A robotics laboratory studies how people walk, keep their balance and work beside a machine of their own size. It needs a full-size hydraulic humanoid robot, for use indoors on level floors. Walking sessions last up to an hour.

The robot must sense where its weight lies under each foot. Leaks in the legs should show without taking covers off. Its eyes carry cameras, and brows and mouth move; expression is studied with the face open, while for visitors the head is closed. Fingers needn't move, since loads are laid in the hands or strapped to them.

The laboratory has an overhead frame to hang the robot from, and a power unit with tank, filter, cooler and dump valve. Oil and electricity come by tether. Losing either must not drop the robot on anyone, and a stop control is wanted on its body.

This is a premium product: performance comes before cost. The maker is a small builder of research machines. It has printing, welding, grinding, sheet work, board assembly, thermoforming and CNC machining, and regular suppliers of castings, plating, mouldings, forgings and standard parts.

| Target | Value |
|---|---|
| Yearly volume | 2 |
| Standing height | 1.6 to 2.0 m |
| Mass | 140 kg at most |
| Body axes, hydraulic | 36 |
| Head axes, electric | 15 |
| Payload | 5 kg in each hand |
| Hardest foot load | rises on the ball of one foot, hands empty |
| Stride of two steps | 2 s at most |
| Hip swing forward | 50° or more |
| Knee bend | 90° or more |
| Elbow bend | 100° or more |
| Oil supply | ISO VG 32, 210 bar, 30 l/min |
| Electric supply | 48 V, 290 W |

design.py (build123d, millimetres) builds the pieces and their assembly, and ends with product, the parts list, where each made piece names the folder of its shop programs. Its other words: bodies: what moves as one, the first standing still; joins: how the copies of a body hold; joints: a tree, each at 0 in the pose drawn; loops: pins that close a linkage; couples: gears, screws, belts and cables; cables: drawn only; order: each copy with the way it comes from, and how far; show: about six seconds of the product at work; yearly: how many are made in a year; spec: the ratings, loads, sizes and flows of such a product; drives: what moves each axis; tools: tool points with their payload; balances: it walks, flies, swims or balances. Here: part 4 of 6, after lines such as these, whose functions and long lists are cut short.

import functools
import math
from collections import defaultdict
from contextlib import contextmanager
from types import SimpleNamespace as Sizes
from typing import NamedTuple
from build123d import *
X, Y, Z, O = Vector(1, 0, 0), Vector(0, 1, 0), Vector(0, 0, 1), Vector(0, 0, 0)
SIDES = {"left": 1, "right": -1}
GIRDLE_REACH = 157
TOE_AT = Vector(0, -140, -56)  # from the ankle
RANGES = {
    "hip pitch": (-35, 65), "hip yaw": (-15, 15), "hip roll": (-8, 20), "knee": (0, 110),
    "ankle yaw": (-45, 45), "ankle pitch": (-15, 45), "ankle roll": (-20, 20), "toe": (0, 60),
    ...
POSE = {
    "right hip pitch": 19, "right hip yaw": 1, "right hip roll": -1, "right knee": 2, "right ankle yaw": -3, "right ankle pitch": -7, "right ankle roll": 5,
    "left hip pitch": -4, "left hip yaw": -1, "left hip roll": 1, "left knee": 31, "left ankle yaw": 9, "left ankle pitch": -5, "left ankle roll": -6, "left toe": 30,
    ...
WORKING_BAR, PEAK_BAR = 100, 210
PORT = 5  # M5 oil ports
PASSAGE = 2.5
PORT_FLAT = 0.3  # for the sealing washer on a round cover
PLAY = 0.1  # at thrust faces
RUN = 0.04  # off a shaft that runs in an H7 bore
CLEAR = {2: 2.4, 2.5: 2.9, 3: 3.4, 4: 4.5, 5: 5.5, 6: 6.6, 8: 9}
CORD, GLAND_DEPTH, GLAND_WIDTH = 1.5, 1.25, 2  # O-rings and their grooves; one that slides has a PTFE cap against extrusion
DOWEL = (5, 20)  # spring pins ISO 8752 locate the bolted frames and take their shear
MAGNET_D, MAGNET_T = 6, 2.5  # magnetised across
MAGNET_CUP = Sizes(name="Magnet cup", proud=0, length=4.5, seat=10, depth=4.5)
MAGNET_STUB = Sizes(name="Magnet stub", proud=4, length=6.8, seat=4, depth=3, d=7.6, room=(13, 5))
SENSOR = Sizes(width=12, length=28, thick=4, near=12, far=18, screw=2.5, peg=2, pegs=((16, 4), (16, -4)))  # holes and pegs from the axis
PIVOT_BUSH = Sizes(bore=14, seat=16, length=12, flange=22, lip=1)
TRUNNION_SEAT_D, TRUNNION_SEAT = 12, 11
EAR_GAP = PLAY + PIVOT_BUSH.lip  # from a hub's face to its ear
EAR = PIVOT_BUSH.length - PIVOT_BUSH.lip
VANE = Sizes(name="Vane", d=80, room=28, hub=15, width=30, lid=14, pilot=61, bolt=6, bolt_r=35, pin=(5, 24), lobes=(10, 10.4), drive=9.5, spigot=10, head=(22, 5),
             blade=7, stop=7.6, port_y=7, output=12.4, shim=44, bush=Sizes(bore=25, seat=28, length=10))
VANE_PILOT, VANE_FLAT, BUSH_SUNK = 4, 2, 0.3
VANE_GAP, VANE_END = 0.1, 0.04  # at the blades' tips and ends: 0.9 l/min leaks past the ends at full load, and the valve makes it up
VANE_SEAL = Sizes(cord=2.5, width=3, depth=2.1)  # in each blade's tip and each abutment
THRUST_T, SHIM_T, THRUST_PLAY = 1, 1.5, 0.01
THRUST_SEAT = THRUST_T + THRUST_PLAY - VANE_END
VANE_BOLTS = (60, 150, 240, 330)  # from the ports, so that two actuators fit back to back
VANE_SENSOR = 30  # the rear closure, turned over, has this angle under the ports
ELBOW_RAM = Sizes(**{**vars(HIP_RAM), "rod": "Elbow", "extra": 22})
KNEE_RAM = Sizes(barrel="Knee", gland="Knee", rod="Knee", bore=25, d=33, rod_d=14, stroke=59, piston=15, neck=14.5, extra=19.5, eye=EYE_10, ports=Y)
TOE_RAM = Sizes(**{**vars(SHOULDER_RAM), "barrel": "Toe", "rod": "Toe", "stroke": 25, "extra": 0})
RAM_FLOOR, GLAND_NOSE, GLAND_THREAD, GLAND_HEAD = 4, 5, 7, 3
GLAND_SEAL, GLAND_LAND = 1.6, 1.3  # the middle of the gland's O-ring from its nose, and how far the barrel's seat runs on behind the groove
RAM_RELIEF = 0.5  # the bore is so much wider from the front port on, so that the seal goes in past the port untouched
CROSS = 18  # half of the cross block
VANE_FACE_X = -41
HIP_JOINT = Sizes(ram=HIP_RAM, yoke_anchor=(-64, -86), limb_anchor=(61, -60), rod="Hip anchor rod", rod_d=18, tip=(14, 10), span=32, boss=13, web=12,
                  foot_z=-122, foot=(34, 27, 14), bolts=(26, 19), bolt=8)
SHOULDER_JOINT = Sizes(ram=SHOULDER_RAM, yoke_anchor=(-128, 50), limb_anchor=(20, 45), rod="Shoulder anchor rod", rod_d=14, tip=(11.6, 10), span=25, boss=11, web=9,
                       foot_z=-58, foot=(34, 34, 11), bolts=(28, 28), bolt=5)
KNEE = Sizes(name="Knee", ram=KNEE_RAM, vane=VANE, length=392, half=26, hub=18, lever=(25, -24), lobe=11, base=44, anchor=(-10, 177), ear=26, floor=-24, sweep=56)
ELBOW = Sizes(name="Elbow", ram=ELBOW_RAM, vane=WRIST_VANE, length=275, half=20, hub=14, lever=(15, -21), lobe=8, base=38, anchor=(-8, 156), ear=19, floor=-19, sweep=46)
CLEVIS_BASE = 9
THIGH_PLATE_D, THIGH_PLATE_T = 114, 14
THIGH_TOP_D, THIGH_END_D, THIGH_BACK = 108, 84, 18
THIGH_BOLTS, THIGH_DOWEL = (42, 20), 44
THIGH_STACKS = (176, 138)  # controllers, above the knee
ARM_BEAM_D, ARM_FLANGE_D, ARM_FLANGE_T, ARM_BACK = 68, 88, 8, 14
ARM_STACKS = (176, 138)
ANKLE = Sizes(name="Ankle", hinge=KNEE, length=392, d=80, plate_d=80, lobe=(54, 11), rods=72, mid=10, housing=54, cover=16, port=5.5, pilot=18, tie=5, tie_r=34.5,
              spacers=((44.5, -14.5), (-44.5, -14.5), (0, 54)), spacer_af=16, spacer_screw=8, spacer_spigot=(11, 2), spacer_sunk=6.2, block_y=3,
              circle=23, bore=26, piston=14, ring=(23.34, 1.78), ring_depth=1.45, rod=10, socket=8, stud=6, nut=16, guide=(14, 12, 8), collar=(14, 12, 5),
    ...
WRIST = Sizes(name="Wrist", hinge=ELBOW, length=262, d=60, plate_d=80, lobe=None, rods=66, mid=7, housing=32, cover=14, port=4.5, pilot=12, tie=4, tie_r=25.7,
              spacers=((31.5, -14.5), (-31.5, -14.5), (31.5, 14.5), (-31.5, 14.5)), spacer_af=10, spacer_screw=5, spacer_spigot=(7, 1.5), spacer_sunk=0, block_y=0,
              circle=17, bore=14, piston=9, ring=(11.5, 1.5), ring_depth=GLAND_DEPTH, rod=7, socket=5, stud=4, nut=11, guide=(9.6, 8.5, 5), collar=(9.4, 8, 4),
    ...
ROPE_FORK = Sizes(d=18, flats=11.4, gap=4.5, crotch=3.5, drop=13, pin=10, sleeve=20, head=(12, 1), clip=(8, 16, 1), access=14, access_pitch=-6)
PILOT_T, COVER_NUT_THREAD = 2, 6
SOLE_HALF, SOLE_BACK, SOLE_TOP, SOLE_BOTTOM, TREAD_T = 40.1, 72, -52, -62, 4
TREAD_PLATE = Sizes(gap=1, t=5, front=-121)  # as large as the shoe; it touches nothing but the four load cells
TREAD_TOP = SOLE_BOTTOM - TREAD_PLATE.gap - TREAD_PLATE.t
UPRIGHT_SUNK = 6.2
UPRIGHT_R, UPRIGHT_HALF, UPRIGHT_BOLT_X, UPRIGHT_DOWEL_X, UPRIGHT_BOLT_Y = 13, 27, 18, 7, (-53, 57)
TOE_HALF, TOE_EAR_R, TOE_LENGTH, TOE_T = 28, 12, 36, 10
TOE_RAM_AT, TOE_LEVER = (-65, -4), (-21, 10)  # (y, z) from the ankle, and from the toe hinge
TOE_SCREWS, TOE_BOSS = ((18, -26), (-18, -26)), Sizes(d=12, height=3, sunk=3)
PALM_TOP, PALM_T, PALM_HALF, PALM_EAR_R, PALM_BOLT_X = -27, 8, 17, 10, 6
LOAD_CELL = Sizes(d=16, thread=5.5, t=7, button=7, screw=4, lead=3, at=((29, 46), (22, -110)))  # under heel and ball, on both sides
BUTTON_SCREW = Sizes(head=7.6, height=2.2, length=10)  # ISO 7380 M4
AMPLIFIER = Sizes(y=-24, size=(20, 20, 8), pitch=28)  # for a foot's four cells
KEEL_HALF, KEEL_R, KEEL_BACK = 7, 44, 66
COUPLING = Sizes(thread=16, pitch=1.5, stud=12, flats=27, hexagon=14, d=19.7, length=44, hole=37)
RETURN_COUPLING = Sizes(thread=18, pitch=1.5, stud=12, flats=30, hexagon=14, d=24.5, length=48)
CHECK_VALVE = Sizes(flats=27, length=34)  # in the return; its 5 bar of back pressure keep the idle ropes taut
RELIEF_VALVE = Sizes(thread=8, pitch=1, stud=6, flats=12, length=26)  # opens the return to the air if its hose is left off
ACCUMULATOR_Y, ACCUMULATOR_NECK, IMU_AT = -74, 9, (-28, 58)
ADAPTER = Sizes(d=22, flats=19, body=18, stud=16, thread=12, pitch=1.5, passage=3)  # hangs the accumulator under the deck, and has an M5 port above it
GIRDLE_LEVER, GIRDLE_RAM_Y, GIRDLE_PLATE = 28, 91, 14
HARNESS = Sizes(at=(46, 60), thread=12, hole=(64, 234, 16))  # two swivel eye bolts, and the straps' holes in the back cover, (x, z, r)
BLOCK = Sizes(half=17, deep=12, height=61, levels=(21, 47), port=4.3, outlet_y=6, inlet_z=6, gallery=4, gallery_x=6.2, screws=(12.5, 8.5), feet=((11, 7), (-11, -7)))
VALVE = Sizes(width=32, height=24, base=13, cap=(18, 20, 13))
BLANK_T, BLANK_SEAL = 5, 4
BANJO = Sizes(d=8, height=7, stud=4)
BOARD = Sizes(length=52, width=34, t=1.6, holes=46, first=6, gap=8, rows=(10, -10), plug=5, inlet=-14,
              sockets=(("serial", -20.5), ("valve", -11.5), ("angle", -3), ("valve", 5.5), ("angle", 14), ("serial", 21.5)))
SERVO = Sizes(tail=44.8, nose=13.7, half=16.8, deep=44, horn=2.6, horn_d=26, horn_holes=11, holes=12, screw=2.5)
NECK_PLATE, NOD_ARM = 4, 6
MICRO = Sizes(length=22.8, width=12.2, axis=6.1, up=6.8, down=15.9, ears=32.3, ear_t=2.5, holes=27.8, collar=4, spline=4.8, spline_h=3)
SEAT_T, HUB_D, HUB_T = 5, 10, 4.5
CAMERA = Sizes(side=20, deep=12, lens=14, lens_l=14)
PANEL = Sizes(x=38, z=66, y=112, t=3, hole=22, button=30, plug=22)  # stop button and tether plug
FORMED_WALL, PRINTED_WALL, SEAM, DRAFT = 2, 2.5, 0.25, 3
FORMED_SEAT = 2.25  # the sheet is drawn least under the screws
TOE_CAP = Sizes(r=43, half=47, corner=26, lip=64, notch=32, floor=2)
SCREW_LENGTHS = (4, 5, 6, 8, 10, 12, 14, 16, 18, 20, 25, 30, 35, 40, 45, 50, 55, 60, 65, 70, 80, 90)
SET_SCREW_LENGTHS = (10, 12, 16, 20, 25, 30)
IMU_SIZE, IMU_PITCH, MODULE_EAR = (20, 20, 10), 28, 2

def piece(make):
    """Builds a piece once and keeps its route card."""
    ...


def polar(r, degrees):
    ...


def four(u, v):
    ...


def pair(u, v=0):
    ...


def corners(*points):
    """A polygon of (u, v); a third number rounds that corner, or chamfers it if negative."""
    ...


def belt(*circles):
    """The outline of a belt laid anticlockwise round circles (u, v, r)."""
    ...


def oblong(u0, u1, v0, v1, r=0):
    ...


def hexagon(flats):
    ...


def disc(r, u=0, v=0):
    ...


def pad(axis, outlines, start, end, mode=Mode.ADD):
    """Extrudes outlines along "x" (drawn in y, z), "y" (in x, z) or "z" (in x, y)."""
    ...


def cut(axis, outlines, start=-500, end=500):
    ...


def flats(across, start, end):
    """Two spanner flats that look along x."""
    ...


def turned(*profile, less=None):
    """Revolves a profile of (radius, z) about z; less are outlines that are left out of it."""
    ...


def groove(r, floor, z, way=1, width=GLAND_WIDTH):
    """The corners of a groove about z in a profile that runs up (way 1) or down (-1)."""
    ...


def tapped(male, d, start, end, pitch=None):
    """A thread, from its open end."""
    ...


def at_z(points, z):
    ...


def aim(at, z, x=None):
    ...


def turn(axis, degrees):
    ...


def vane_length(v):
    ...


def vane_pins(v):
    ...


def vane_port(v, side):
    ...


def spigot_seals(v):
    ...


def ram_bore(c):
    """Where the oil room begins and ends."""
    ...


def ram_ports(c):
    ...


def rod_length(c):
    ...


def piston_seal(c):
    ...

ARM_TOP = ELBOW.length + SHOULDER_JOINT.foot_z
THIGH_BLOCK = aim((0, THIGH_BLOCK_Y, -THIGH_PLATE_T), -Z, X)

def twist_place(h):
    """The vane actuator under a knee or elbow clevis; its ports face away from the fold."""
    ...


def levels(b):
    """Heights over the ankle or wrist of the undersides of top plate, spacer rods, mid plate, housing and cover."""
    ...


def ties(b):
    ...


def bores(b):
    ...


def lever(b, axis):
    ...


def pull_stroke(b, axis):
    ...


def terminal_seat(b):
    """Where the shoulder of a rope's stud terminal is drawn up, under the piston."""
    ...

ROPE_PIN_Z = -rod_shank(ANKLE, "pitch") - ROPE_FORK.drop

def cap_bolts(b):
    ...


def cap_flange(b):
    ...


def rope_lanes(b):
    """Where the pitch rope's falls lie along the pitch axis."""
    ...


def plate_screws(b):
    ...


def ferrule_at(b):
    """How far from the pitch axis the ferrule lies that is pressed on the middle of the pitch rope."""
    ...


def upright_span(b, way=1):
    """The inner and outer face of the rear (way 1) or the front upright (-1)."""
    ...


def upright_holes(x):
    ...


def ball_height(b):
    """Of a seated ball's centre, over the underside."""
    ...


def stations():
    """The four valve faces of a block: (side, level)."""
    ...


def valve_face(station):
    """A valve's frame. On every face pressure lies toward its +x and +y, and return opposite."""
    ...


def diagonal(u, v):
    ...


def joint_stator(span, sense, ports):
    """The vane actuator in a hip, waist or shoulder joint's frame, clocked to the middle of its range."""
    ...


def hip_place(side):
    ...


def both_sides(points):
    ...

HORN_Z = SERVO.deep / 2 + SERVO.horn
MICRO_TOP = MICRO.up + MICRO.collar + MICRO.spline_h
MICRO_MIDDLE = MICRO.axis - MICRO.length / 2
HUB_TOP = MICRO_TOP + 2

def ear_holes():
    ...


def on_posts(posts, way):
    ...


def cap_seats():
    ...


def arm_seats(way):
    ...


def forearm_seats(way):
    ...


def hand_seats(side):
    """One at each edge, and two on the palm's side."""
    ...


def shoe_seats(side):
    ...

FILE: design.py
@piece
def make_rod_end(eye):
    with BuildPart() as rod_end:
        pad("x", disc(eye.head / 2), -eye.eye / 2, eye.eye / 2)
        pad("z", disc(eye.pin / 2), -eye.shank - eye.stud, 1.5 - eye.head / 2)
        Sphere(eye.ball_d / 2 + RUN, rotation=(0, 90, 0), mode=Mode.SUBTRACT)
    return rod_end.part


@piece
def make_sensor():
    """Its Hall chip lies over the origin."""
    s = SENSOR
    with BuildPart() as sensor:
        pad("z", oblong(-s.width / 2, s.length - s.width / 2, -s.width / 2, s.width / 2, 3), 0, s.thick)
        cut("z", [disc(CLEAR[s.screw] / 2, u) for u in (s.near, s.far)])
        pad("z", [disc((s.peg - RUN) / 2, u, v) for u, v in s.pegs], -s.peg, 0)
    return sensor.part


@piece
def make_valve():
    v, port = VALVE, BLOCK.port
    with BuildPart() as valve:
        pad("z", oblong(-v.width / 2, v.width / 2, -v.height / 2, v.height / 2, 2), 0, v.base)
        pad("z", oblong(-v.cap[0] / 2, v.cap[0] / 2, -v.cap[1] / 2, v.cap[1] / 2, 4), v.base, v.base + v.cap[2])  # torque motor
        cut("z", [disc(CLEAR[3] / 2, u, w) for u, w in diagonal(*BLOCK.screws)])
        cut("z", [disc(PASSAGE / 2, u, w) for u, w in four(port, port)], 0, 4)
    return valve.part


@piece
def make_cable_sleeve(b):
    """A swaged stud terminal, with spanner flats where the rope leaves it along z."""
    (d, length, across, free), stud = b.swage, b.stud
    with BuildPart() as sleeve:
        turned((0, -1.6 * stud), (stud / 2, -1.6 * stud), (stud / 2, 0), (d / 2, 0), (d / 2, length, -0.5), (b.cable / 2, length), (b.cable / 2, 1), (0, 1))
        flats(across, length - free, length)
    return sleeve.part


def ball_shank(b):
    return 1.3 * b.ball[0]


@piece
def make_cable_ball(b):
    """A swaged ball with a shank, from the ball's centre; the rope leaves along z."""
    with BuildPart() as ball:
        Sphere(b.ball[0] / 2)
        pad("z", disc(b.swage[0] / 2), 0, ball_shank(b))
        cut("z", disc(b.cable / 2), 0, ball_shank(b))
    return ball.part


@piece
def make_ferrule(b):
    """Round for one rope and oval for two; the ropes lie along x, side by side along z."""
    (d, length), lanes = b.ferrule, rope_lanes(b)
    with BuildPart() as ferrule:
        pad("x", belt(*[(0, z, d / 2) for z in lanes]) if b.falls > 1 else disc(d / 2), -length / 2, length / 2)
        cut("x", [disc(b.cable / 2, 0, z) for z in lanes])
    return ferrule.part


@piece
def make_load_cell():
    """It is screwed down on its back, and the tread plate is screwed to its button."""
    c, r, proud = LOAD_CELL, LOAD_CELL.d / 2, TREAD_PLATE.gap
    with BuildPart() as cell:
        turned((c.screw / 2, -proud), (c.button / 2, -proud), (c.button / 2, 0), (r, 0), (r, c.thread), (r - 1, c.thread), (r - 1, c.t), (0, c.t), (0, c.t - 2), (c.screw / 2, c.t - 2))
        cut("z", [disc(1, *at) for at in pair(r - 2)], 0, 1.5)  # for a pin spanner
    return cell.part


@piece
def make_button_screw():
    s, r = BUTTON_SCREW, LOAD_CELL.screw / 2
    with BuildPart() as screw:
        turned((0, -s.length), (r, -s.length), (r, 0), (s.head / 2, 0), (s.head / 2, 0.3), (s.head / 2 - 0.9, s.height - 0.6, 2.5), (r - 0.45, s.height), (0, s.height))
        cut("z", hexagon(2.5), s.height - 1.3, s.height)
    return screw.part


@piece
def make_e_clip():
    """DIN 6799; it is pushed on along -x."""
    seat, d, t = ROPE_FORK.clip
    with BuildPart() as clip:
        pad("z", disc(d / 2) - disc(seat / 2), 0, t)
        cut("z", corners((0, 0.41 * seat), (-d, 0.41 * seat), (-d, -0.41 * seat), (0, -0.41 * seat)))
    return clip.part


@piece
def make_banjo():
    """Its pipe leaves along x."""
    with BuildPart() as banjo:
        pad("z", disc(BANJO.d / 2), 0, BANJO.height)
        pad("x", disc(2.6, 0, BANJO.height / 2), 0, BANJO.d / 2 + 2)
        pad("z", disc(PORT / 2), -BANJO.stud, 0)
        cut("z", disc(1), -BANJO.stud, BANJO.height / 2 + 1)
        cut("x", disc(1, 0, BANJO.height / 2), 0, BANJO.d)
    return banjo.part


@piece
def make_coupling(c):
    """Its poppet is drawn shut"""
    with BuildPart() as nipple:
        turned((4, -c.stud), (c.thread / 2, -c.stud), (c.thread / 2, 0), (c.d / 2, 0), *groove(c.d / 2, c.d / 2 - 1.3, c.length - 13, 1, 4),
               (c.d / 2, c.length, -1), (0, c.length), (0, c.length - 6), (4, c.length - 6))
        pad("z", hexagon(c.flats) - disc(4), 0, c.hexagon)
    return nipple.part


def check_valve_threads():
    c, nipple, top = COUPLING, RETURN_COUPLING, CHECK_VALVE.length
    return [tapped(True, c.thread, Z * -c.stud, O, c.pitch), tapped(False, nipple.thread, Z * top, Z * (top - nipple.stud - 2), nipple.pitch)]


@piece
def make_check_valve():
    """Oil flows along z; its poppet is left out"""
    with BuildPart() as valve:
        pad("z", hexagon(CHECK_VALVE.flats), 0, CHECK_VALVE.length)
        pad("z", disc(COUPLING.thread / 2), -COUPLING.stud, 0)
        cut("z", disc(RETURN_COUPLING.thread / 2), CHECK_VALVE.length - RETURN_COUPLING.stud - 2, CHECK_VALVE.length)
        cut("z", disc(4))
    return valve.part


@piece
def make_relief_valve():
    """Drawn shut"""
    v = RELIEF_VALVE
    with BuildPart() as valve:
        pad("z", hexagon(v.flats), 0, v.length)
        pad("z", disc(v.thread / 2) - disc(BLOCK.gallery / 2), -v.stud, 0)
    return valve.part


@piece
def make_eye_bolt():
    """Its ring turns to face the pull; bolt and ring are drawn as one."""
    with BuildPart() as bolt:
        turned((0, -18), (HARNESS.thread / 2, -18), (HARNESS.thread / 2, 0), (15, 0), (15, 5), (7, 10), (0, 10))
        with Locations(aim(Z * 28, Y)):
            Torus(21, 6)
    return bolt.part


@piece
def make_accumulator():
    with BuildPart() as accumulator:
        turned((0, -84), (28, -84, 24), (28, -10, 16), (10, -10), (10, 0), (ADAPTER.thread / 2, 0), (ADAPTER.thread / 2, ACCUMULATOR_NECK), (2, ACCUMULATOR_NECK), (2, -5), (0, -5))
    return accumulator.part


@piece
def make_module(size, pitch):
    """A potted electronic module with two fixing ears."""
    with BuildPart() as module:
        pad("z", oblong(-size[0] / 2, size[0] / 2, -size[1] / 2, size[1] / 2, 2), 0, size[2])
        pad("z", belt((-pitch / 2, 0, 4), (pitch / 2, 0, 4)), 0, MODULE_EAR)
        cut("z", [disc(CLEAR[3] / 2, side * pitch / 2) for side in (1, -1)])
    return module.part


@piece
def make_stop_button():
    r = PANEL.hole / 2
    with BuildPart() as button:
        turned((0, -PANEL.button), (r - 1, -PANEL.button), (r - 1, -12), (r, -12), (r, 0), (r + 3, 0), (r + 3, 5), (8, 5), (8, 10), (15, 10), (15, 18, 5), (0, 18))
    return button.part


@piece
def make_tether_plug():
    r = PANEL.hole / 2
    with BuildPart() as plug:
        turned((0, -PANEL.plug), (r - 1, -PANEL.plug), (r - 1, -12), (r, -12), (r, 0), (r + 3, 0), (r + 3, 3), (r, 3), (r, 14), (r - 2, 14), (r - 2, 4), (0, 4))
    return plug.part


@piece
def make_panel_nut():
    with BuildPart() as nut:
        with BuildSketch():
            RegularPolygon(13, 6, major_radius=False)
            Circle(PANEL.hole / 2, mode=Mode.SUBTRACT)
        extrude(amount=3)
    return nut.part


@piece
def make_servo_case():
    s = SERVO
    with BuildPart() as case:
        pad("z", corners((-s.tail, -s.half), (s.nose, -s.half, 8), (s.nose, s.half, 8), (-s.tail, s.half)), -s.deep / 2, s.deep / 2)
        cut("z", disc(5), s.deep / 2 - 6, s.deep)
        cut("x", [disc(s.screw / 2, u, v) for u, v in four(s.holes, s.holes)], -s.tail, 5 - s.tail)
    return case.part


@piece
def make_servo_horn():
    s = SERVO
    with BuildPart() as horn:
        pad("z", disc(s.horn_d / 2), s.deep / 2 + PLAY, HORN_Z)
        pad("z", disc(5 - RUN), s.deep / 2 - 6 + PLAY, HORN_Z)
        cut("z", [disc(s.screw / 2, *polar(s.horn_holes, 90 * k)) for k in range(4)])
    return horn.part


@piece
def make_micro_case():
    m = MICRO
    with BuildPart() as case:
        pad("z", oblong(m.axis - m.length, m.axis, -m.width / 2, m.width / 2), -m.down, m.up)
        pad("z", oblong(MICRO_MIDDLE - m.ears / 2, MICRO_MIDDLE + m.ears / 2, -m.width / 2, m.width / 2), 0, m.ear_t)
        pad("z", disc(5.8), m.up, m.up + m.collar)
        cut("z", disc(m.spline / 2 + RUN), m.up + m.collar - 2, MICRO_TOP)
        cut("z", [disc(1.15, u, v) for u, v in ear_holes()])
    return case.part


@piece
def make_micro_output():
    with BuildPart() as output:
        pad("z", disc(MICRO.spline / 2), MICRO.up + MICRO.collar - 2 + PLAY, MICRO_TOP)
        cut("z", disc(1), MICRO_TOP - 4.5, MICRO_TOP)
    return output.part


@piece
def make_camera():
    c = CAMERA
    with BuildPart() as camera:
        pad("y", oblong(-c.side / 2, c.side / 2, -c.side / 2, c.side / 2, 1), -c.deep / 2, c.deep / 2)
        pad("y", disc(c.lens / 2), -c.deep / 2 - c.lens_l, -c.deep / 2)
    return camera.part


# ---------------------------------------------------------------- putting it together

class Spot(NamedTuple):
    """A frame that is fixed to a body."""
    body: str
    place: Location

    def __mul__(self, move):
        return Spot(self.body, self.place * move)

    def point(self, at=O):
        return (self.place * Pos(at)).position

    def way(self, direction):
        return (self.point(direction) - self.point()).normalized()


places, bodies, links, axes, travels = defaultdict(list), defaultdict(list), {}, {}, {}
joins, joints, loops, couples, drives, cables, tools = [], [], [], [], [], [], []
ports, sensors, servos = defaultdict(list), {}, {}  # where hoses and leads end: (frame, point, way out)
steps = [[]]  # the order of assembly, and those of the groups that are still open
built_aside = []


def copy(name, spot):
    places[name].append(spot.place)
    bodies[spot.body].append(label := f"{name}-{len(places[name])}")
    return label


def step(labels, way, travel):
    steps[-1].append({"put": labels, "from": list(way), "travel": travel} if steps[-1] else {"put": labels})


def put(name, spot, come=Z, travel=30, **joined_to):
    """Fits one copy, from the side `come` of its own frame; press=other or glue=other joins it."""
    step([label := copy(name, spot)], spot.way(come), travel)
    joins.extend([label, other, how] for how, other in joined_to.items())
    return label


@contextmanager
def group(name, way=Z, travel=60):
    steps.append([])
    yield
    inside = steps.pop()
    built_aside.append({"group": name, "steps": inside})
    step(["@" + name], way, travel)


def screws(spot, heads, along, d, grip, engaged, kind="Screw M", travel=0, then=None):
    """Screws with their heads' undersides at `heads`: the longest stock length that engages no more than `engaged`."""
    length, out = max(n for n in SCREW_LENGTHS if n <= grip + engaged + 1e-6), spot.way(-Vector(along))
    labels = [copy(f"{kind}{d}x{length}", spot * aim(head, -Vector(along))) for head in heads]
    if then:
        steps[-1].append({"put": labels, "path": [list(out * (length + 3 * d)), list(then)]})
    else:
        step(labels, out, travel or length + d)


def o_rings(spot, bore, heights, cord=CORD, kind="O-ring"):
    for z in heights:
        steps[-1].append({"put": [copy(f"{kind} {bore:g}x{cord:g}", spot * Pos(0, 0, z))], "in_place": "opened"})


def spring_pins(spot, points, out, host, size=DOWEL):
    """Spring pins with their middles at `points`, driven into the host from the side `out`."""
    d, length = size
    labels = [copy(f"Spring pin {d}x{length}", spot * aim(Vector(point) + out * length / 2, out)) for point in points]
    step(labels, spot.way(out), length)
    joins.extend([label, host, "press"] for label in labels)


def eye_pin(spot, d, length, host, travel):
    """A cylinder's pin along the spot's x, centred on it."""
    put(f"Eye pin {d}x{length}", spot * aim(X * -length / 2, X), Z, travel, press=host)


def limits(name):
    return RANGES[name.removeprefix("left ").removeprefix("right ")]


def hinge(name, on, axis, moves):
    """Adds one of the robot's axes, and gives the moved link's frame as posed."""
    angle = POSE.get(name, 0)
    joints.append({"name": name, "type": "hinge", "on": on.body, "moves": moves, "at": list(on.point()), "axis": list(on.way(axis)),
                   "range": [limit - angle for limit in limits(name)]})
    axes[moves], links[moves] = joints[-1], Spot(moves, on.place * turn(axis, angle))
    return links[moves]


def swung(body, pose):
    """How a link moves when the robot takes another pose."""
    if body not in axes:
        return Location()
    name, at = axes[body]["name"], Vector(axes[body]["at"])
    return swung(axes[body]["on"], pose) * Pos(at) * turn(axes[body]["axis"], pose.get(name, 0) - POSE.get(name, 0)) * Pos(-at)


def drive(joint, by, rated, speed):
    """An actuator's torque (N m) or force (N) at working pressure, and its speed (degrees or mm a second)."""
    drives.append({"joint": joint, "by": by, "rated": round(rated), "peak": round(rated * PEAK_BAR / WORKING_BAR), "speed": round(speed)})


def stroke(name, on, piston, travel, turns):
    """A piston's slide; travel(pose) is where a pose puts it, and the axes that it turns give its range."""
    ends = [0, *[travel({**POSE, axis: limit}) for axis in turns for limit in limits(axis)]]
    joints.append({"name": name, "type": "slide", "on": on, "moves": piston.body, "at": list(piston.point()), "axis": list(piston.way(Z)), "range": [min(ends), max(ends)]})
    travels[name] = travel


def cable(d, finish, run):
    """A cable, hose or pipe through (frame, point, direction)."""
    cables.append({"d": d, "finish": finish, "through": [[spot.body, list(spot.point(at)), list(spot.way(way))] for spot, at, way in run]})

def sensor(axis, spot, hole=SENSOR.far):
    put("Angle sensor", spot, Z, 10)
    sensors[axis] = spot, (SENSOR.length - SENSOR.width / 2, 0, SENSOR.thick / 2), X
    screws(spot, [(hole, 0, SENSOR.thick)], -Z, SENSOR.screw, SENSOR.thick, 4)


# How far each actuator's two banjos are turned on their ports, so that they point along their hoses
SPOUTS = {
    "waist first cylinder": (255, 255), "waist second cylinder": (225, 15), "thoracic cylinder": (315, 315), "left hip first cylinder": (300, 330),
    "left hip second cylinder": (60, 270), "left knee cylinder": (165, 135), "left ankle pitch": (15, 15), "left ankle yaw": (255, 135),
    "left ankle roll": (345, 15), "left toe cylinder": (225, 210), "left girdle cylinder": (15, 315), "left shoulder first cylinder": (75, 225),
    "left shoulder second cylinder": (285, 270), "left wrist pitch": (45, 45), "left wrist yaw": (270, 105), "left wrist roll": (30, 30),
    "left elbow cylinder": (30, 75), "right hip first cylinder": (315, 300), "right hip second cylinder": (30, 105), "right knee cylinder": (180, 285),
    "right ankle pitch": (15, 15), "right ankle yaw": (330, 120), "right ankle roll": (330, 15), "right toe cylinder": (30, 225),
    "right girdle cylinder": (300, 330), "right shoulder first cylinder": (120, 30), "right shoulder second cylinder": (315, 225),
    "right wrist pitch": (60, 345), "right wrist yaw": (285, 105), "right wrist roll": (285, 345), "right elbow cylinder": (345, 315),
}


def banjo(actuator, spot):
    spot = spot * turn(Z, SPOUTS.get(actuator, (0, 0))[len(ports[actuator])])
    put("Banjo", spot, Z, 6)
    ports[actuator].append((spot, (BANJO.d / 2 + 2, 0, BANJO.height / 2), X))


def magnet(spot, host, holder):
    cup = put(holder.name, spot, Z, holder.length + 1, glue=host)
    put("Magnet", spot * Pos(0, 0, -MAGNET_T), Z, 4, glue=cup)


def bush_name(b):
    return f"Flanged bush {b.bore}x{b.length:g}"


def bushes(fork, host, half, sides=(1, -1)):
    """Bushes in the ears of a fork about z, pressed in from inside."""
    for side in sides:
        put(bush_name(PIVOT_BUSH), fork * aim(Z * side * (half + EAR_GAP), Z * -side), Z, PIVOT_BUSH.length, press=host)


def trunnions(axis, hub, host, half, fork, hole=SENSOR.far):
    """Two trunnions about z, pressed into the hub through the bushes; the sensor on the fork's +z ear has its tail along x."""
    for side in (-1, 1):
        pin = put("Trunnion", hub * aim(Z * side * half, Z * side), Z, TRUNNION_SEAT + PIVOT_BUSH.length + 1, press=host)
    magnet(hub * Pos(0, 0, half + PIVOT_BUSH.length - 0.2), pin, MAGNET_CUP)
    sensor(axis, fork * Pos(0, 0, half + EAR_GAP + EAR), hole)


def vane_actuator(name, v, case, shaft, host_depth, speed):
    """Builds the actuator on its host; `case` and `shaft` are the frames of stator and rotor."""
    seal, rear = v.pilot - 2 * GLAND_DEPTH, case * aim(Z * -(v.lid + v.width), -Z, polar(1, VANE_SENSOR))
    with group(f"{name} rear closure", case.way(Z), 12):
        closure = put(f"{v.name} closure", rear)
        put(f"Plain bush {v.bush.bore}", rear * Pos(0, 0, v.lid - BUSH_SUNK), Z, 12, press=closure)
        o_rings(rear, seal, [VANE_PILOT / 2])
        spring_pins(rear, at_z(vane_pins(v), (v.lid + VANE_PILOT) / 2), Z, closure, v.pin)
        sensor(name, rear * Pos(0, 0, v.lid) * turn(Z, VANE_SENSOR))
    put(f"{v.name} thrust ring", case * Pos(0, 0, -v.lid - v.width - THRUST_SEAT), Z, 5)
    stator = put(f"{v.name} stator", case * Pos(0, 0, -v.lid - v.width / 2), Z, 10)
    sunk, low = VANE_SEAL.depth - VANE_SEAL.cord / 2, -v.lid - v.width  # from a groove's mouth to its cord's middle
    for side in (1, -1):
        put(f"{v.name} seal", case * Pos(side * (v.hub + sunk), 0, low), X * -side, 4)
    with group(f"{name} rotor", case.way(Z), vane_length(v)):
        rotor = put(f"{v.name} rotor", shaft)
        for side in (1, -1):
            put(f"{v.name} seal", shaft * Pos(0, side * (v.room - VANE_GAP - sunk), low), Y * side, 4)
        put(f"{v.name} thrust ring", case * Pos(0, 0, -v.lid + THRUST_SEAT - THRUST_T), Z, v.lid + v.drive + 4)
        o_rings(shaft, v.bush.bore - 2 * GLAND_DEPTH, [low - 2, 2 - v.lid], kind="Capped ring")
    with group(f"{name} front closure", case.way(Z), v.lid + v.drive + 4):
        closure = put(f"{v.name} closure", case * Pos(0, 0, -v.lid))
        put(f"Plain bush {v.bush.bore}", case * Pos(0, 0, -BUSH_SUNK), Z, 12, press=closure)
        o_rings(case, seal, [VANE_PILOT / 2 - v.lid])
    screws(case, at_z([polar(v.bolt_r, angle) for angle in VANE_BOLTS], -v.bolt - 0.5), -Z, v.bolt, vane_length(v) - v.bolt - 0.5, host_depth)
    put(f"{v.name} shim", case, Z, v.drive + 4)
    drive(name, [stator, rotor], WORKING_BAR / 10 * v.width * (v.room ** 2 - v.hub ** 2) / 1000, speed)


def spigot(name, v, shaft):
    with group(f"{name} spigot", shaft.way(Z), vane_length(v) + v.output + 3):
        bolt = put(f"{v.name} spigot", shaft)
        o_rings(shaft, v.spigot - 2 * GLAND_DEPTH, spigot_seals(v))
        magnet(shaft * aim(Z * (0.5 - vane_length(v)), -Z), bolt, MAGNET_STUB)


def ram_force(c):
    """Newtons at working pressure, on the rod's side, which is the weaker."""
    return WORKING_BAR / 10 * math.pi / 4 * (c.bore ** 2 - c.rod_d ** 2)


def ram_banjos(name, c):
    for at in ram_ports(c):
        banjo(name, links[f"{name} barrel"] * aim(at, c.ports, Z))


def cylinder(name, c, base, tip, way, travel, turns, speed, spatial=False, bare=False):
    """A cylinder between two pins, which lie along the x of `base` and of `tip`; it drives the axes `turns`. A bare one has no banjos yet."""
    along, eye = tip.point() - base.point(), c.eye
    barrel = links[f"{name} barrel"] = Spot(f"{name} barrel", aim(base.point(), along, along.cross(base.way(X)).cross(along)))
    rod = Spot(f"{name} rod", aim(tip.point(), along, along.cross(tip.way(X)).cross(along)) * Pos(0, 0, -eye.shank - rod_length(c)))
    gland = barrel * Pos(0, 0, ram_bore(c)[1])
    with group(name, way, travel):
        tube = put(f"{c.barrel} barrel", barrel)
        step([ring := copy(f"Bearing ring {eye.pin}", barrel), copy(f"Bearing ball {eye.pin}", base)], barrel.way(X), c.d)
        joins.append([ring, tube, "glue"])  # retaining compound
        with group(f"{name} piston", barrel.way(Z), ram_bore(c)[1] + GLAND_NOSE + GLAND_THREAD):
            piston = put(f"{c.rod} piston rod", rod)
            o_rings(rod, c.bore - 2 * GLAND_DEPTH, [piston_seal(c)], kind="Capped ring")
        with group(f"{name} gland", barrel.way(Z), c.stroke + c.extra + 20):
            put(f"{c.gland} gland", gland)
            o_rings(gland, c.bore + RAM_RELIEF - 2 * GLAND_DEPTH, [GLAND_SEAL])
            o_rings(gland, c.rod_d - 0.5, [GLAND_NOSE + GLAND_THREAD - 4], kind="Capped ring")
        step([rod_end := copy(f"Rod end {eye.pin}", rod * Pos(0, 0, rod_length(c) + eye.shank)), copy(f"Rod end ball {eye.pin}", tip)], barrel.way(Z), eye.stud + 1)
        joins.append([rod_end, piston, "glue"])  # threadlocker, since the rod is free to turn
        if not bare:
            ram_banjos(name, c)
    tilt = [-eye.tilt, eye.tilt]
    swivel = {"type": "ball", "axis": list(base.way(X)), "range": {"tilt": tilt, "lean": tilt, "turn": [-60, 60]}} if spatial else {"type": "hinge", "axis": list(base.way(X))}
    joints.append({"name": f"{name} eye", "on": base.body, "moves": barrel.body, "at": list(base.point()), **swivel})
    stroke(name, barrel.body, rod, lambda pose: math.dist(*[(swung(end.body, pose) * end.place).position for end in (base, tip)]) - along.length, turns)
    drive(name, [tube, piston], ram_force(c), speed)
    loops.append({"between": [rod.body, tip.body], "at": list(tip.point()), "axis": list(tip.way(X)), **({"type": "ball"} if spatial else {})})


def valves(spot, count, pulls=()):
    """pulls are the stations that work a pair of pull pistons: their valves press one piston only, and leave the other open to return."""
    for k, station in enumerate(stations()):
        face, thick = spot * valve_face(station), VALVE.base if k < count else BLANK_T
        for port in diagonal(BLOCK.port, BLOCK.port) if k >= count else ():
            o_rings(face * Pos(port), BLANK_SEAL, [(GLAND_DEPTH - 0.05) / 2])
        put("Pull valve" if k in pulls else "Servo valve" if k < count else "Blanking plate", face, Z, 10)
        screws(face, at_z(diagonal(*BLOCK.screws), thick), -Z, 3, thick, 5)


def valve_block(name, spot, grip, count=None):
    """A block, screwed on from behind a plate that has `grip` left under the screws' heads; that of a shank or forearm is plugged, and gets its valves later."""
    with group(f"{name} valve block", spot.way(Z), 10):
        put("Valve block", spot)
        if count:
            valves(spot, count)
        else:  # the line ends here
            step([copy("Port plug", spot * Pos(way * BLOCK.gallery_x, 0, BLOCK.height)) for way in (1, -1)], spot.way(Z), 8)
    screws(spot, at_z(BLOCK.feet, -grip), Z, 4, grip, 6.5)
    links[f"{name} block"] = spot


def controller(name, spot):
    z, feet = 0, [(side * BOARD.holes / 2, 0) for side in (1, -1)]
    for board, gap in (("Network board", BOARD.first), ("Processor board", BOARD.gap), ("Connector board", BOARD.gap)):
        step([copy(f"Standoff M3x{gap}", spot * Pos(u, v, z)) for u, v in feet], spot.way(Z), 7)
        put(board, spot * Pos(0, 0, z + gap), Z, 5)
        z += gap + BOARD.t
    screws(spot, at_z(feet, z), -Z, 3, BOARD.t, 4.5)
    links[f"{name} controller"] = spot


def cover(name, spot, come, travel, seats, wall=PRINTED_WALL, engaged=5.5, then=None):
    part = put(name, spot, come, travel)
    if then:
        steps[-1][-1] = {"put": [part], "path": [list(spot.way(come) * travel), list(then)]}
    for at, out, d in seats:
        screws(spot, [at + out * wall], -out, d, wall, engaged, travel=40)
    return part


def formed_cover(name, spot, way, posts):
    step([copy(f"Standoff M4x{length}", spot * aim(foot, Y * way)) for foot, length in posts], spot.way(Y * way), 8)
    cover(name, spot, Y * way, 120, on_posts(posts, way), FORMED_SEAT)


def three_axis_joint(name, turns, moves, j, on, senses, host_depth, speeds, limb=None):
    """Hip, waist or shoulder: vane, yoke, cross, interface and two cylinders. `limb` adds what is bolted to the interface beforehand."""
    kind = "Hip" if j is HIP_JOINT else "Shoulder"
    names, up = [f"{name} {axis}" for axis in turns], Z if j is HIP_JOINT else -Z
    yoke = hinge(names[0], on, X * senses[0], f"{name} yoke")
    cross = hinge(names[1], yoke, Z * senses[1], f"{name} cross")
    output = hinge(names[2], cross, Y * senses[2], moves)
    shaft = yoke * aim((VANE_FACE_X, 0, 0), X, up)
    case = on * joint_stator(limits(names[0]), senses[0], up)
    vane_actuator(names[0], VANE, case, shaft, host_depth, speeds[0])
    ports[names[0]] = [(case, vane_port(VANE, side), X) for side in (1, -1)]
    upright = aim(O, up, -X)
    with group(f"{name} yoke", yoke.way(X), VANE.drive + 4):
        part = put(f"{kind} yoke", yoke)
        bushes(yoke * upright, part, CROSS)
        put(j.rod, yoke * aim((j.yoke_anchor[0], 0, j.yoke_anchor[1]), Y), Z, 2 * j.span, press=part)
    spigot(name, VANE, shaft)
    block = put("Cross block", cross, X, 45)
    trunnions(names[1], cross * upright, block, CROSS, yoke * upright, SENSOR.far if j is HIP_JOINT else SENSOR.near)
    level = aim(O, Y * senses[3], -Z)
    with group(f"{name} interface", cross.way(X), 70):
        part = put(f"{kind} interface", output)
        bushes(output * level, part, CROSS)
        put(j.rod, output * aim((j.limb_anchor[0], 0, j.limb_anchor[1]), Y), Z, 2 * j.span, press=part)
        spring_pins(output, at_z(pair(j.bolts[0]), j.foot_z), -Z, part)
        if limb:
            limb(output)
    trunnions(names[2], cross * level, block, CROSS, output * level)
    eye = j.ram.eye
    for side, word in ((1, "first"), (-1, "second")):
        def anchor(link, at, width, out):
            return link * aim((at[0], side * (j.span + width / 2), at[1]), Z, Y * out)
        ends = [(output, j.limb_anchor), (yoke, j.yoke_anchor)][::1 if j is HIP_JOINT else -1]
        out = -1 if j is HIP_JOINT else side
        base, tip = anchor(*ends[0], eye.inner, out), anchor(*ends[1], eye.ball, out)
        cylinder(f"{name} {word} cylinder", j.ram, base, tip, yoke.way(Y * side), 20, names[1:], speeds[1], spatial=True, bare=j is SHOULDER_JOINT)
        for end, width in ((base, eye.inner), (tip, eye.ball)):
            screws(end, [X * (side * out * width / 2)], X * (-side * out), eye.pin, width, 1.75 * eye.pin,
                   then=yoke.way(X) * 160 if j is SHOULDER_JOINT and end is base else None)
        if j is SHOULDER_JOINT:  # its banjos would stand in the eye screw's way
            ram_banjos(f"{name} {word} cylinder", j.ram)
    return output


def folding_joint(name, h, beam, host, moves, side, speed):
    """Knee or elbow, at the origin of its beam."""
    clevis, axle, eye = hinge(name, beam, X, moves), aim(O, X * side, Z), h.ram.eye
    bushes(beam * axle, host, h.half)
    base, tip = beam * Pos(0, *h.anchor), clevis * Pos(0, *h.lever)
    cylinder(f"{name} cylinder", h.ram, base * turn(Z, 180), tip, beam.way(Y), 70, [name], math.radians(speed) * math.hypot(*h.lever))  # its ports face the bay's open side
    eye_pin(base, eye.pin, 5 * eye.pin, host, 80)
    part = put(f"{h.name} clevis", clevis, -Z, 60)
    trunnions(name, clevis * axle, part, h.half, beam * axle)
    return clevis, part, tip


def threaded(name, spot):
    """A fitting that goes in with its rope."""
    steps[-1].append({"put": [copy(name, spot)], "in_place": "threaded"})


def terminal(b, rod):
    """It is threaded up through the cross, and screwed into the lifted rod; gives where the rope leaves it."""
    threaded(f"{b.name} cable sleeve", seat := rod * aim(Z * -terminal_seat(b), -Z, X))
    return seat, Z * b.swage[1], Z


def rope_eye(rod):
    """Pins the doubled rope into a pitch rod; gives each fall's way from the pin's top to below the sleeve, by its side along the rod's y."""
    f, b, pin = ROPE_FORK, ANKLE, rod * Pos(0, 0, ROPE_PIN_Z)
    down, r = Vector(b.wheel - b.circle, 0, -levels(b).housing - ROPE_PIN_Z - pull_stroke(b, "pitch") / 2).normalized(), (f.pin + b.cable) / 2
    threaded("Ankle cable ferrule", pin * aim(down * (f.sleeve + b.ferrule[1] / 2), Y, down))
    put("Ankle rope pin", pin * aim(X * f.flats / 2, X, Z), Z, 2 * f.flats)
    put("E-clip", pin * aim(X * -(f.flats + 3 * PLAY) / 2, -X, -Z), X, f.clip[1])
    return {side: [(pin, Z * r, Y * side), (pin, Y * side * r, down), *[(pin, down * along + Y * side * rope_lanes(b)[-1], down) for along in (f.sleeve, f.sleeve + b.ferrule[1])]]
            for side in (1, -1)}


# Compacted steel ropes of grade 2160: 4 mm breaks at 15 kN, 2.5 mm at 5.8 kN. At rest each carries 0.2 kN at most.
def pitch_rope(b, cross, rear, front, pitch):
    """The ankle's is threaded twice through the cross, and its ends are lapped in the middle ferrule."""
    lean = math.degrees(math.atan2(b.wheel - b.circle, levels(b).housing + ROPE_PIN_Z)) if b.falls > 1 else 0
    ends = [rope_eye(rod) if b.falls > 1 else dict.fromkeys((1, -1), [terminal(b, rod)]) for rod in (rear, front)]
    for x, side in zip(rope_lanes(b), (1, -1)):
        wrap = [(cross, (x, *polar(b.wheel, angle)), (0, *polar(1, angle - 90))) for angle in (lean - pitch, -30, -60, -120, -150, -180 - lean - pitch)]
        wrap[3:3] = [(cross, (x, way * b.ferrule[1] / 2, -ferrule_at(b)), -Y) for way in (1, -1)]
        cable(b.cable, "steel", [*ends[0][side], *wrap, *[(spot, at, -way) for spot, at, way in ends[1][-side][::-1]]])


def roll_ropes(b, output, under, cross, rods):
    """Each is threaded up through the sole or palm, stud first."""
    balls = [Vector(x, 0, under + ball_height(b)) for x, _ in pair(b.roll_anchor)]
    step([copy(f"{b.name} cable ball", output * Pos(ball)) for ball in balls], output.way(-Z), 2.5 * b.ball[0])
    for word, (x, _), ball in zip(("plus", "minus"), pair(b.roll_lever), balls):
        cable(b.cable, "steel", [terminal(b, rods[word]), (cross, (x, 0, b.throat[1]), -Z), (output, ball + Z * ball_shank(b), -Z), (output, ball, -Z)])


def cable_joint(name, b, clevis, link, end, senses, speeds):
    """Ankle or wrist, from the clevis down to the cross; gives the frames of the limb and of the foot or hand, and what the roll ropes need."""
    h, v, z = b.hinge, b.hinge.vane, levels(b)
    case = clevis * twist_place(h)
    limb = links[link] = hinge(f"{name} yaw", clevis * Pos(0, 0, -b.length), Z * senses[0], link)
    cross = hinge(f"{name} pitch", limb, X, f"{name} cross")
    output = hinge(f"{name} roll", cross, Y * senses[1], end)
    shaft, down = limb * Pos(0, 0, b.length) * twist_place(h), limb.way(-Z)
    vane_actuator(f"{name} yaw", v, case, shaft, CLEVIS_BASE, speeds[0])
    for side in (1, -1):
        banjo(f"{name} yaw", case * aim(vane_port(v, side), X, Z))
    with group(f"{name} top plate", down, v.drive + 4):
        put(f"{b.name} top plate", limb * Pos(0, 0, z.plate))
        step([copy(f"{b.name} spacer rod", limb * Pos(x, y, z.rods)) for x, y in b.spacers], down, 5)
        screws(limb, at_z(b.spacers, z.plate + v.output - b.spacer_sunk), -Z, b.spacer_screw, v.output - b.spacer_sunk - b.spacer_spigot[1], 2.2 * b.spacer_screw)
    spigot(name, v, shaft)
    with group(f"{name} cylinder block", down, 80):
        put(f"{b.name} mid plate", limb * Pos(0, 0, z.mid))
        for x, y in bores(b):
            axis = "pitch" if abs(y) > abs(x) else "roll"
            tip = z.housing + pull_stroke(b, axis) + b.piston + b.stud + 0.5
            length = max(n for n in SET_SCREW_LENGTHS if tip + n <= z.rods)
            put(f"Stop screw M{b.stud}x{length}", limb * Pos(x, y, tip + length), Z, length + 5)
        valve_block(link, limb * Pos(0, b.block_y, z.rods), b.mid - 4.2)
        with group(f"{name} pistons", down, 5):
            put(f"{b.name} lower cover", limb * Pos(0, 0, z.cover))
            pistons, rods = {}, {}
            for x, y in bores(b):
                axis, word = ("pitch", "rear" if y > 0 else "front") if abs(y) > abs(x) else ("roll", "plus" if x > 0 else "minus")
                rate = math.radians(lever(b, axis)) * math.copysign(1, y if axis == "pitch" else -x * senses[1])  # mm a degree
                strokes = sorted(rate * limit for limit in RANGES[f"{b.name.lower()} {axis}"])
                lift = rate * POSE.get(f"{name} {axis}", 0) - strokes[0]  # each piston bottoms at one end of the range
                bore, body = limb * Pos(x, y, z.cover), f"{name} {word} piston"
                piston = links[body] = Spot(body, bore.place * Pos(0, 0, b.cover + lift))
                o_rings(bore, b.bore + 1.5, [b.cover - GLAND_DEPTH / 2])
                o_rings(bore, b.rod - 0.5, [COVER_NUT_THREAD + GLAND_WIDTH / 2], kind="Capped ring")
                put(f"{b.name} cover nut", bore, -Z, 10)
                rods[word] = piston = piston * turn(Z, math.degrees(math.atan2(y, x)))  # its x points outward
                put(f"{b.name} {'pitch' if axis == 'pitch' and b.falls > 1 else 'pull'} rod", piston, -Z, lift + b.cover + b.guide[2] + b.piston + b.stud + 2)
                o_rings(piston, b.rod - 2 * GLAND_DEPTH, [b.socket / 2])  # between rod and piston
                head = put(f"{b.name} pull piston", piston, Z, b.piston + 10)
                put(f"Nut M{b.stud}", piston * Pos(0, 0, b.piston), Z, 10)
                o_rings(piston, b.ring[0], [b.piston * 0.6], b.ring[1], "Capped ring")
                tilt = f"{name} {axis}"
                stroke(body, link, piston, lambda pose, tilt=tilt, rate=rate: rate * (pose.get(tilt, 0) - POSE.get(tilt, 0)), [tilt])
                if axis in pistons:
                    couples.append({"follows": body, "drive": tilt, "ratio": rate, "cable": True})
                else:
                    couples.append({"follows": tilt, "drive": body, "ratio": 1 / rate, "cable": True})
                    pistons[axis] = body, head
                out = Vector(x, y).normalized()
                banjo(tilt, limb * aim(out * (b.d / 2 - PORT_FLAT) + Z * (z.housing - b.port), out, Z))
            housing = put(f"{b.name} housing", limb * Pos(0, 0, z.housing), Z, b.housing)
        put(f"{b.name} fork", limb, -Z, 15)
        screws(limb, at_z(ties(b), z.rods), -Z, b.tie, z.rods - z.cover, b.fork_ring - 2)
        valves(links[f"{link} block"], 4, (0, 2))
    screws(limb, at_z(b.spacers, z.mid), Z, b.spacer_screw, b.mid - b.spacer_spigot[1], 2.2 * b.spacer_screw)
    with group(f"{name} cross", down, b.ear_r + 10):
        part = put(f"{b.name} cross", cross)
        spring_pins(cross, [Z * (b.pin[1] / 2 - b.arm - b.cap_screw - 2)], -Z, part, b.pin)
        put(f"{b.name} circular plate", wheel := cross * aim(O, X, -Y), Y, b.pin[1])
        screws(cross, at_z(plate_screws(b), b.saddle[1]), -Z, b.cap_screw, b.saddle[1] + b.arm, b.cap_screw + 2)
        put(f"{b.name} cable ferrule", wheel * Pos(0, ferrule_at(b)), Y, b.ferrule[0])
        magnet(cross * aim(X * (b.pitch_arm + b.bush.length - 0.2), X), part, b.holder)
        magnet(cross * aim(Y * (b.roll_arms[1] + b.bush.length - 0.2), Y), part, b.holder)
    for side in (-1, 1):
        seat = limb * aim(X * side * (b.pitch_arm + PLAY + b.bush.lip + b.ear), X * side, Y * side) * turn(Z, b.cap_turn)
        with group(f"{name} cap {side}", seat.way(Z), b.bush.length + 2):
            cap = put(f"{b.name} bearing cap", seat)
            put(bush_name(b.bush), seat * aim(Z * -b.ear, -Z), Z, b.bush.length, press=cap)
        screws(seat, at_z(cap_bolts(b), cap_flange(b)), -Z, b.cap_screw, cap_flange(b), b.ear)
    sensor(f"{name} pitch", seat * aim(Z * cap_flange(b), Z, -Y), SENSOR.near)
    pitch_rope(b, cross, rods["rear"], rods["front"], POSE.get(f"{name} pitch", 0))
    pull = WORKING_BAR / 10 * math.pi / 4 * (b.bore ** 2 - b.rod ** 2)
    for axis, speed in zip(("pitch", "roll"), speeds[1:]):
        drive(pistons[axis][0], [housing, pistons[axis][1]], pull, math.radians(speed) * lever(b, axis))
    return limb, output, (cross, rods)


def upright(name, b, spot, way):
    """An upright with its bush, pushed on the cross's roll journal on the side `way` of the spot's y."""
    with group(f"{spot.body} {name.lower()} {len(places[name])}", spot.way(Y * way), b.bush.length + 2):
        part = put(name, spot)
        put(bush_name(b.bush), spot * aim(Y * way * upright_span(b, way)[0], Y * -way), Z, b.bush.length, press=part)
    return part


def leg(word, side, pelvis):
    own = turn(Z, 90 - 90 * side)  # from the hip joint's frame back to the limb's
    beams = []

    def thigh_parts(interface):
        top = interface * own * Pos(0, 0, HIP_JOINT.foot_z)
        with group(f"{word} thigh plate", top.way(-Z), 12):
            spring_pins(top, at_z(pair(THIGH_DOWEL), -THIGH_PLATE_T), -Z, put("Thigh plate", top))
            valve_block(f"{word} thigh", top * THIGH_BLOCK, THIGH_PLATE_T - 4.5, 3)
        screws(top, at_z(four(*HIP_JOINT.bolts), HIP_JOINT.bolt - THIGH_PLATE_T), Z, HIP_JOINT.bolt, THIGH_PLATE_T - HIP_JOINT.bolt, HIP_JOINT.foot[2])
        beams.append(put(f"{word.title()} thigh beam", interface * own * Pos(0, 0, -KNEE.length), -Z, 70))
        screws(top, at_z(four(*THIGH_BOLTS), 0), -Z, 6, THIGH_PLATE_T, 11)

    thigh = three_axis_joint(f"{word} hip", ("pitch", "yaw", "roll"), f"{word} thigh", HIP_JOINT, pelvis * hip_place(side), (-side, side, -1, side),
                             2 * KEEL_HALF, (155, 70), thigh_parts)
    thigh = links[f"{word} thigh"] = thigh * own
    beam = thigh * Pos(0, 0, -KNEE.length)
    clevis, part, lever_pin = folding_joint(f"{word} knee", KNEE, beam, beams[0], f"{word} knee clevis", side, 200)
    eye_pin(lever_pin, KNEE_RAM.eye.pin, 50, part, 55)
    for joint, height in zip(("knee", "ankle"), THIGH_STACKS):
        controller(f"{word} {joint}", beam * aim((0, THIGH_BACK, height), Y, X))
    _, foot, ropeway = cable_joint(f"{word} ankle", ANKLE, clevis, f"{word} shank", f"{word} foot", (side, -side), (150, 258, 150))
    upright("Heel upright", ANKLE, foot, 1)
    sensor(f"{word} ankle roll", foot * aim(Y * upright_span(ANKLE)[1], Y, -Z))
    front = upright("Front upright", ANKLE, foot, -1)
    toe, axle = hinge(f"{word} toe", foot * Pos(TOE_AT), -X, f"{word} toe"), aim(O, X, Y)
    with group(f"{word} sole", foot.way(-Z), 20):
        sole = put("Sole", foot)
        spring_pins(foot, at_z(upright_holes(UPRIGHT_DOWEL_X), SOLE_TOP), Z, sole)
        module("Bridge amplifier", foot * Pos(0, AMPLIFIER.y, SOLE_TOP), AMPLIFIER.pitch)
        for at in at_z(both_sides(LOAD_CELL.at), SOLE_BOTTOM):
            put("Load cell", foot * Pos(at), -Z, LOAD_CELL.t + 1)
        bushes(foot * Pos(TOE_AT) * axle, sole, TOE_HALF)
        part = put("Toe", toe, -Y, 30)
        trunnions(f"{word} toe", toe * axle, part, TOE_HALF, foot * Pos(TOE_AT) * axle)
    screws(foot, at_z(upright_holes(UPRIGHT_BOLT_X), SOLE_BOTTOM + UPRIGHT_SUNK), Z, 6, SOLE_TOP - SOLE_BOTTOM - UPRIGHT_SUNK, 12.2)
    roll_ropes(ANKLE, foot, SOLE_BOTTOM, *ropeway)
    with group(f"{word} tread", foot.way(-Z), 10):
        plate = put("Tread plate", foot * Pos(0, 0, TREAD_TOP))
        put("Tread", foot * Pos(0, 0, TREAD_TOP - TREAD_T), -Z, 5, glue=plate)
    step([copy("Button screw", foot * aim(at, -Z)) for at in at_z(both_sides(LOAD_CELL.at), TREAD_TOP)], foot.way(-Z), BUTTON_SCREW.length + TREAD_T + 1)
    put("Toe tread", toe * Pos(0, 0, -TOE_EAR_R - TREAD_T), -Z, 5, glue=part)
    base, tip = foot * Pos(0, *TOE_RAM_AT), toe * Pos(0, *TOE_LEVER)
    cylinder(f"{word} toe cylinder", TOE_RAM, base, tip, foot.way((0, -1, 1)), 30, [f"{word} toe"], 80)
    eye_pin(base, TOE_RAM.eye.pin, 24, front, 30)
    eye_pin(tip, TOE_RAM.eye.pin, 24, part, 26)
    steps[-1].append({"put": [copy("Toe cap", toe)], "path": [list(toe.way(-Z) * (TOE_BOSS.height + TREAD_T + 0.2)), list(toe.way(-Y) * 50)]})
    screws(toe, at_z(TOE_SCREWS, TOE_BOSS.sunk - TOE_EAR_R - TOE_CAP.floor), Z, 3, TOE_CAP.floor - TOE_BOSS.sunk + TOE_BOSS.height, TOE_T - TOE_BOSS.height)
    for half, way in SIDES.items():
        shoe = cover(f"{half.title()} shoe half", foot, X * way, 60, shoe_seats(way))
        put(f"{half.title()} shoe window", foot, X * way, 10, glue=shoe)


def arm(word, side):
    own, beams = turn(Z, 90 - 90 * side), []
    girdle = links[f"{word} girdle"]

    def arm_beam(interface):
        beam = interface * own * turn(Z, 180) * Pos(0, 0, -ELBOW.length)
        beams.append(put("Arm beam", beam, -Z, 12))
        screws(beam, at_z(four(*SHOULDER_JOINT.bolts), ARM_TOP - ARM_FLANGE_T), Z, SHOULDER_JOINT.bolt, ARM_FLANGE_T, SHOULDER_JOINT.foot[2])

    upper = three_axis_joint(f"{word} shoulder", ("pitch", "yaw", "roll"), f"{word} upper arm", SHOULDER_JOINT, girdle * Pos(GIRDLE_REACH, 0, 0),
                             (-side, side, -1, side), GIRDLE_PLATE, (155, 70), arm_beam)
    upper = links[f"{word} upper arm"] = upper * own
    beam = upper * turn(Z, 180) * Pos(0, 0, -ELBOW.length)  # the elbow folds forward
    clevis, part, lever_pin = folding_joint(f"{word} elbow", ELBOW, beam, beams[0], f"{word} elbow clevis", side, 200)
    eye_pin(lever_pin, ELBOW_RAM.eye.pin, 40, part, 45)
    for joint, height in zip(("elbow", "wrist"), ARM_STACKS):
        controller(f"{word} {joint}", beam * aim((0, ARM_BACK, height), Y, X))
    forearm, hand, ropeway = cable_joint(f"{word} wrist", WRIST, clevis, f"{word} forearm", f"{word} hand", (side, side), (200, 200, 200))
    for way in (0, 180):
        upright("Palm upright", WRIST, hand * turn(Z, way), 1)
    sensor(f"{word} wrist roll", hand * aim(Y * upright_span(WRIST)[1], Y, -Z), SENSOR.near)
    palm = put("Palm", hand, -Z, 20)
    screws(hand, at_z(four(PALM_BOLT_X, sum(upright_span(WRIST)) / 2), PALM_TOP - PALM_T), Z, 3, PALM_T, 8)
    roll_ropes(WRIST, hand, PALM_TOP - PALM_T, *ropeway)
    cover(f"{word.title()} outer arm cover", upper, X * side, 45, arm_seats(side))
    cover(f"{word.title()} inner arm cover", upper, X * -side, 46, arm_seats(-side), then=upper.way((0, -2 * side, -1)) * 300)  # in past the chest
    for half, way in (("Front", 1), ("Back", -1)):
        cover(f"{half} forearm cover", forearm, Y * way, 45, forearm_seats(way), engaged=4)
    cover("Shoulder cap", links[f"{word} shoulder yoke"], Z, 110, cap_seats())
    cover(f"{word.title()} hand", hand, -Z, 60, hand_seats(side))
    tools.append({"on": palm, "at": list(hand.point((0, 0, -80))), "payload_kg": 5})

def neck_servo(name, case, horn, speed=180):
    """Case and horn of a neck servo, with frames on the two links that it joins."""
    step(unit := [copy("Neck servo case", case), copy("Neck servo horn", horn)], case.way(X), 10)
    servos[name] = case, (-SERVO.tail / 2, 0, -SERVO.deep / 2), -Z
    drives.append({"joint": name, "by": unit, "rated": 3.5, "peak": 10.6, "speed": speed})


def servo_screws(spot, holes, along, grip=NECK_PLATE, engaged=4, travel=0):
    screws(spot, [hole - Vector(along) * grip for hole in holes], along, SERVO.screw, grip, engaged, travel=travel)


def face_servo(name, on, axis, place, driven, turned_by=Location()):
    """A micro servo at `place` in the frame `on`, and the piece on its spline."""
    moved = hinge(name, on, axis, name)
    step(unit := [copy("Micro servo case", on * place), copy("Micro servo output", moved * place)], (on * place).way(Z), MICRO.down + 2)
    screws(on * place, at_z(ear_holes(), MICRO.ear_t), -Z, 2.2, MICRO.ear_t, SEAT_T + 0.5, "Tapping screw ")
    step([part := copy(driven, moved * turned_by)], (on * place).way(Z), 4)
    screws(moved * place, [Z * HUB_TOP], -Z, 2, 2, 4)
    servos[name] = on * place, (MICRO.axis, 0, 3 - MICRO.down), X
    drives.append({"joint": name, "by": unit, "rated": 0.06, "peak": 0.18, "speed": 500})
    return moved, part
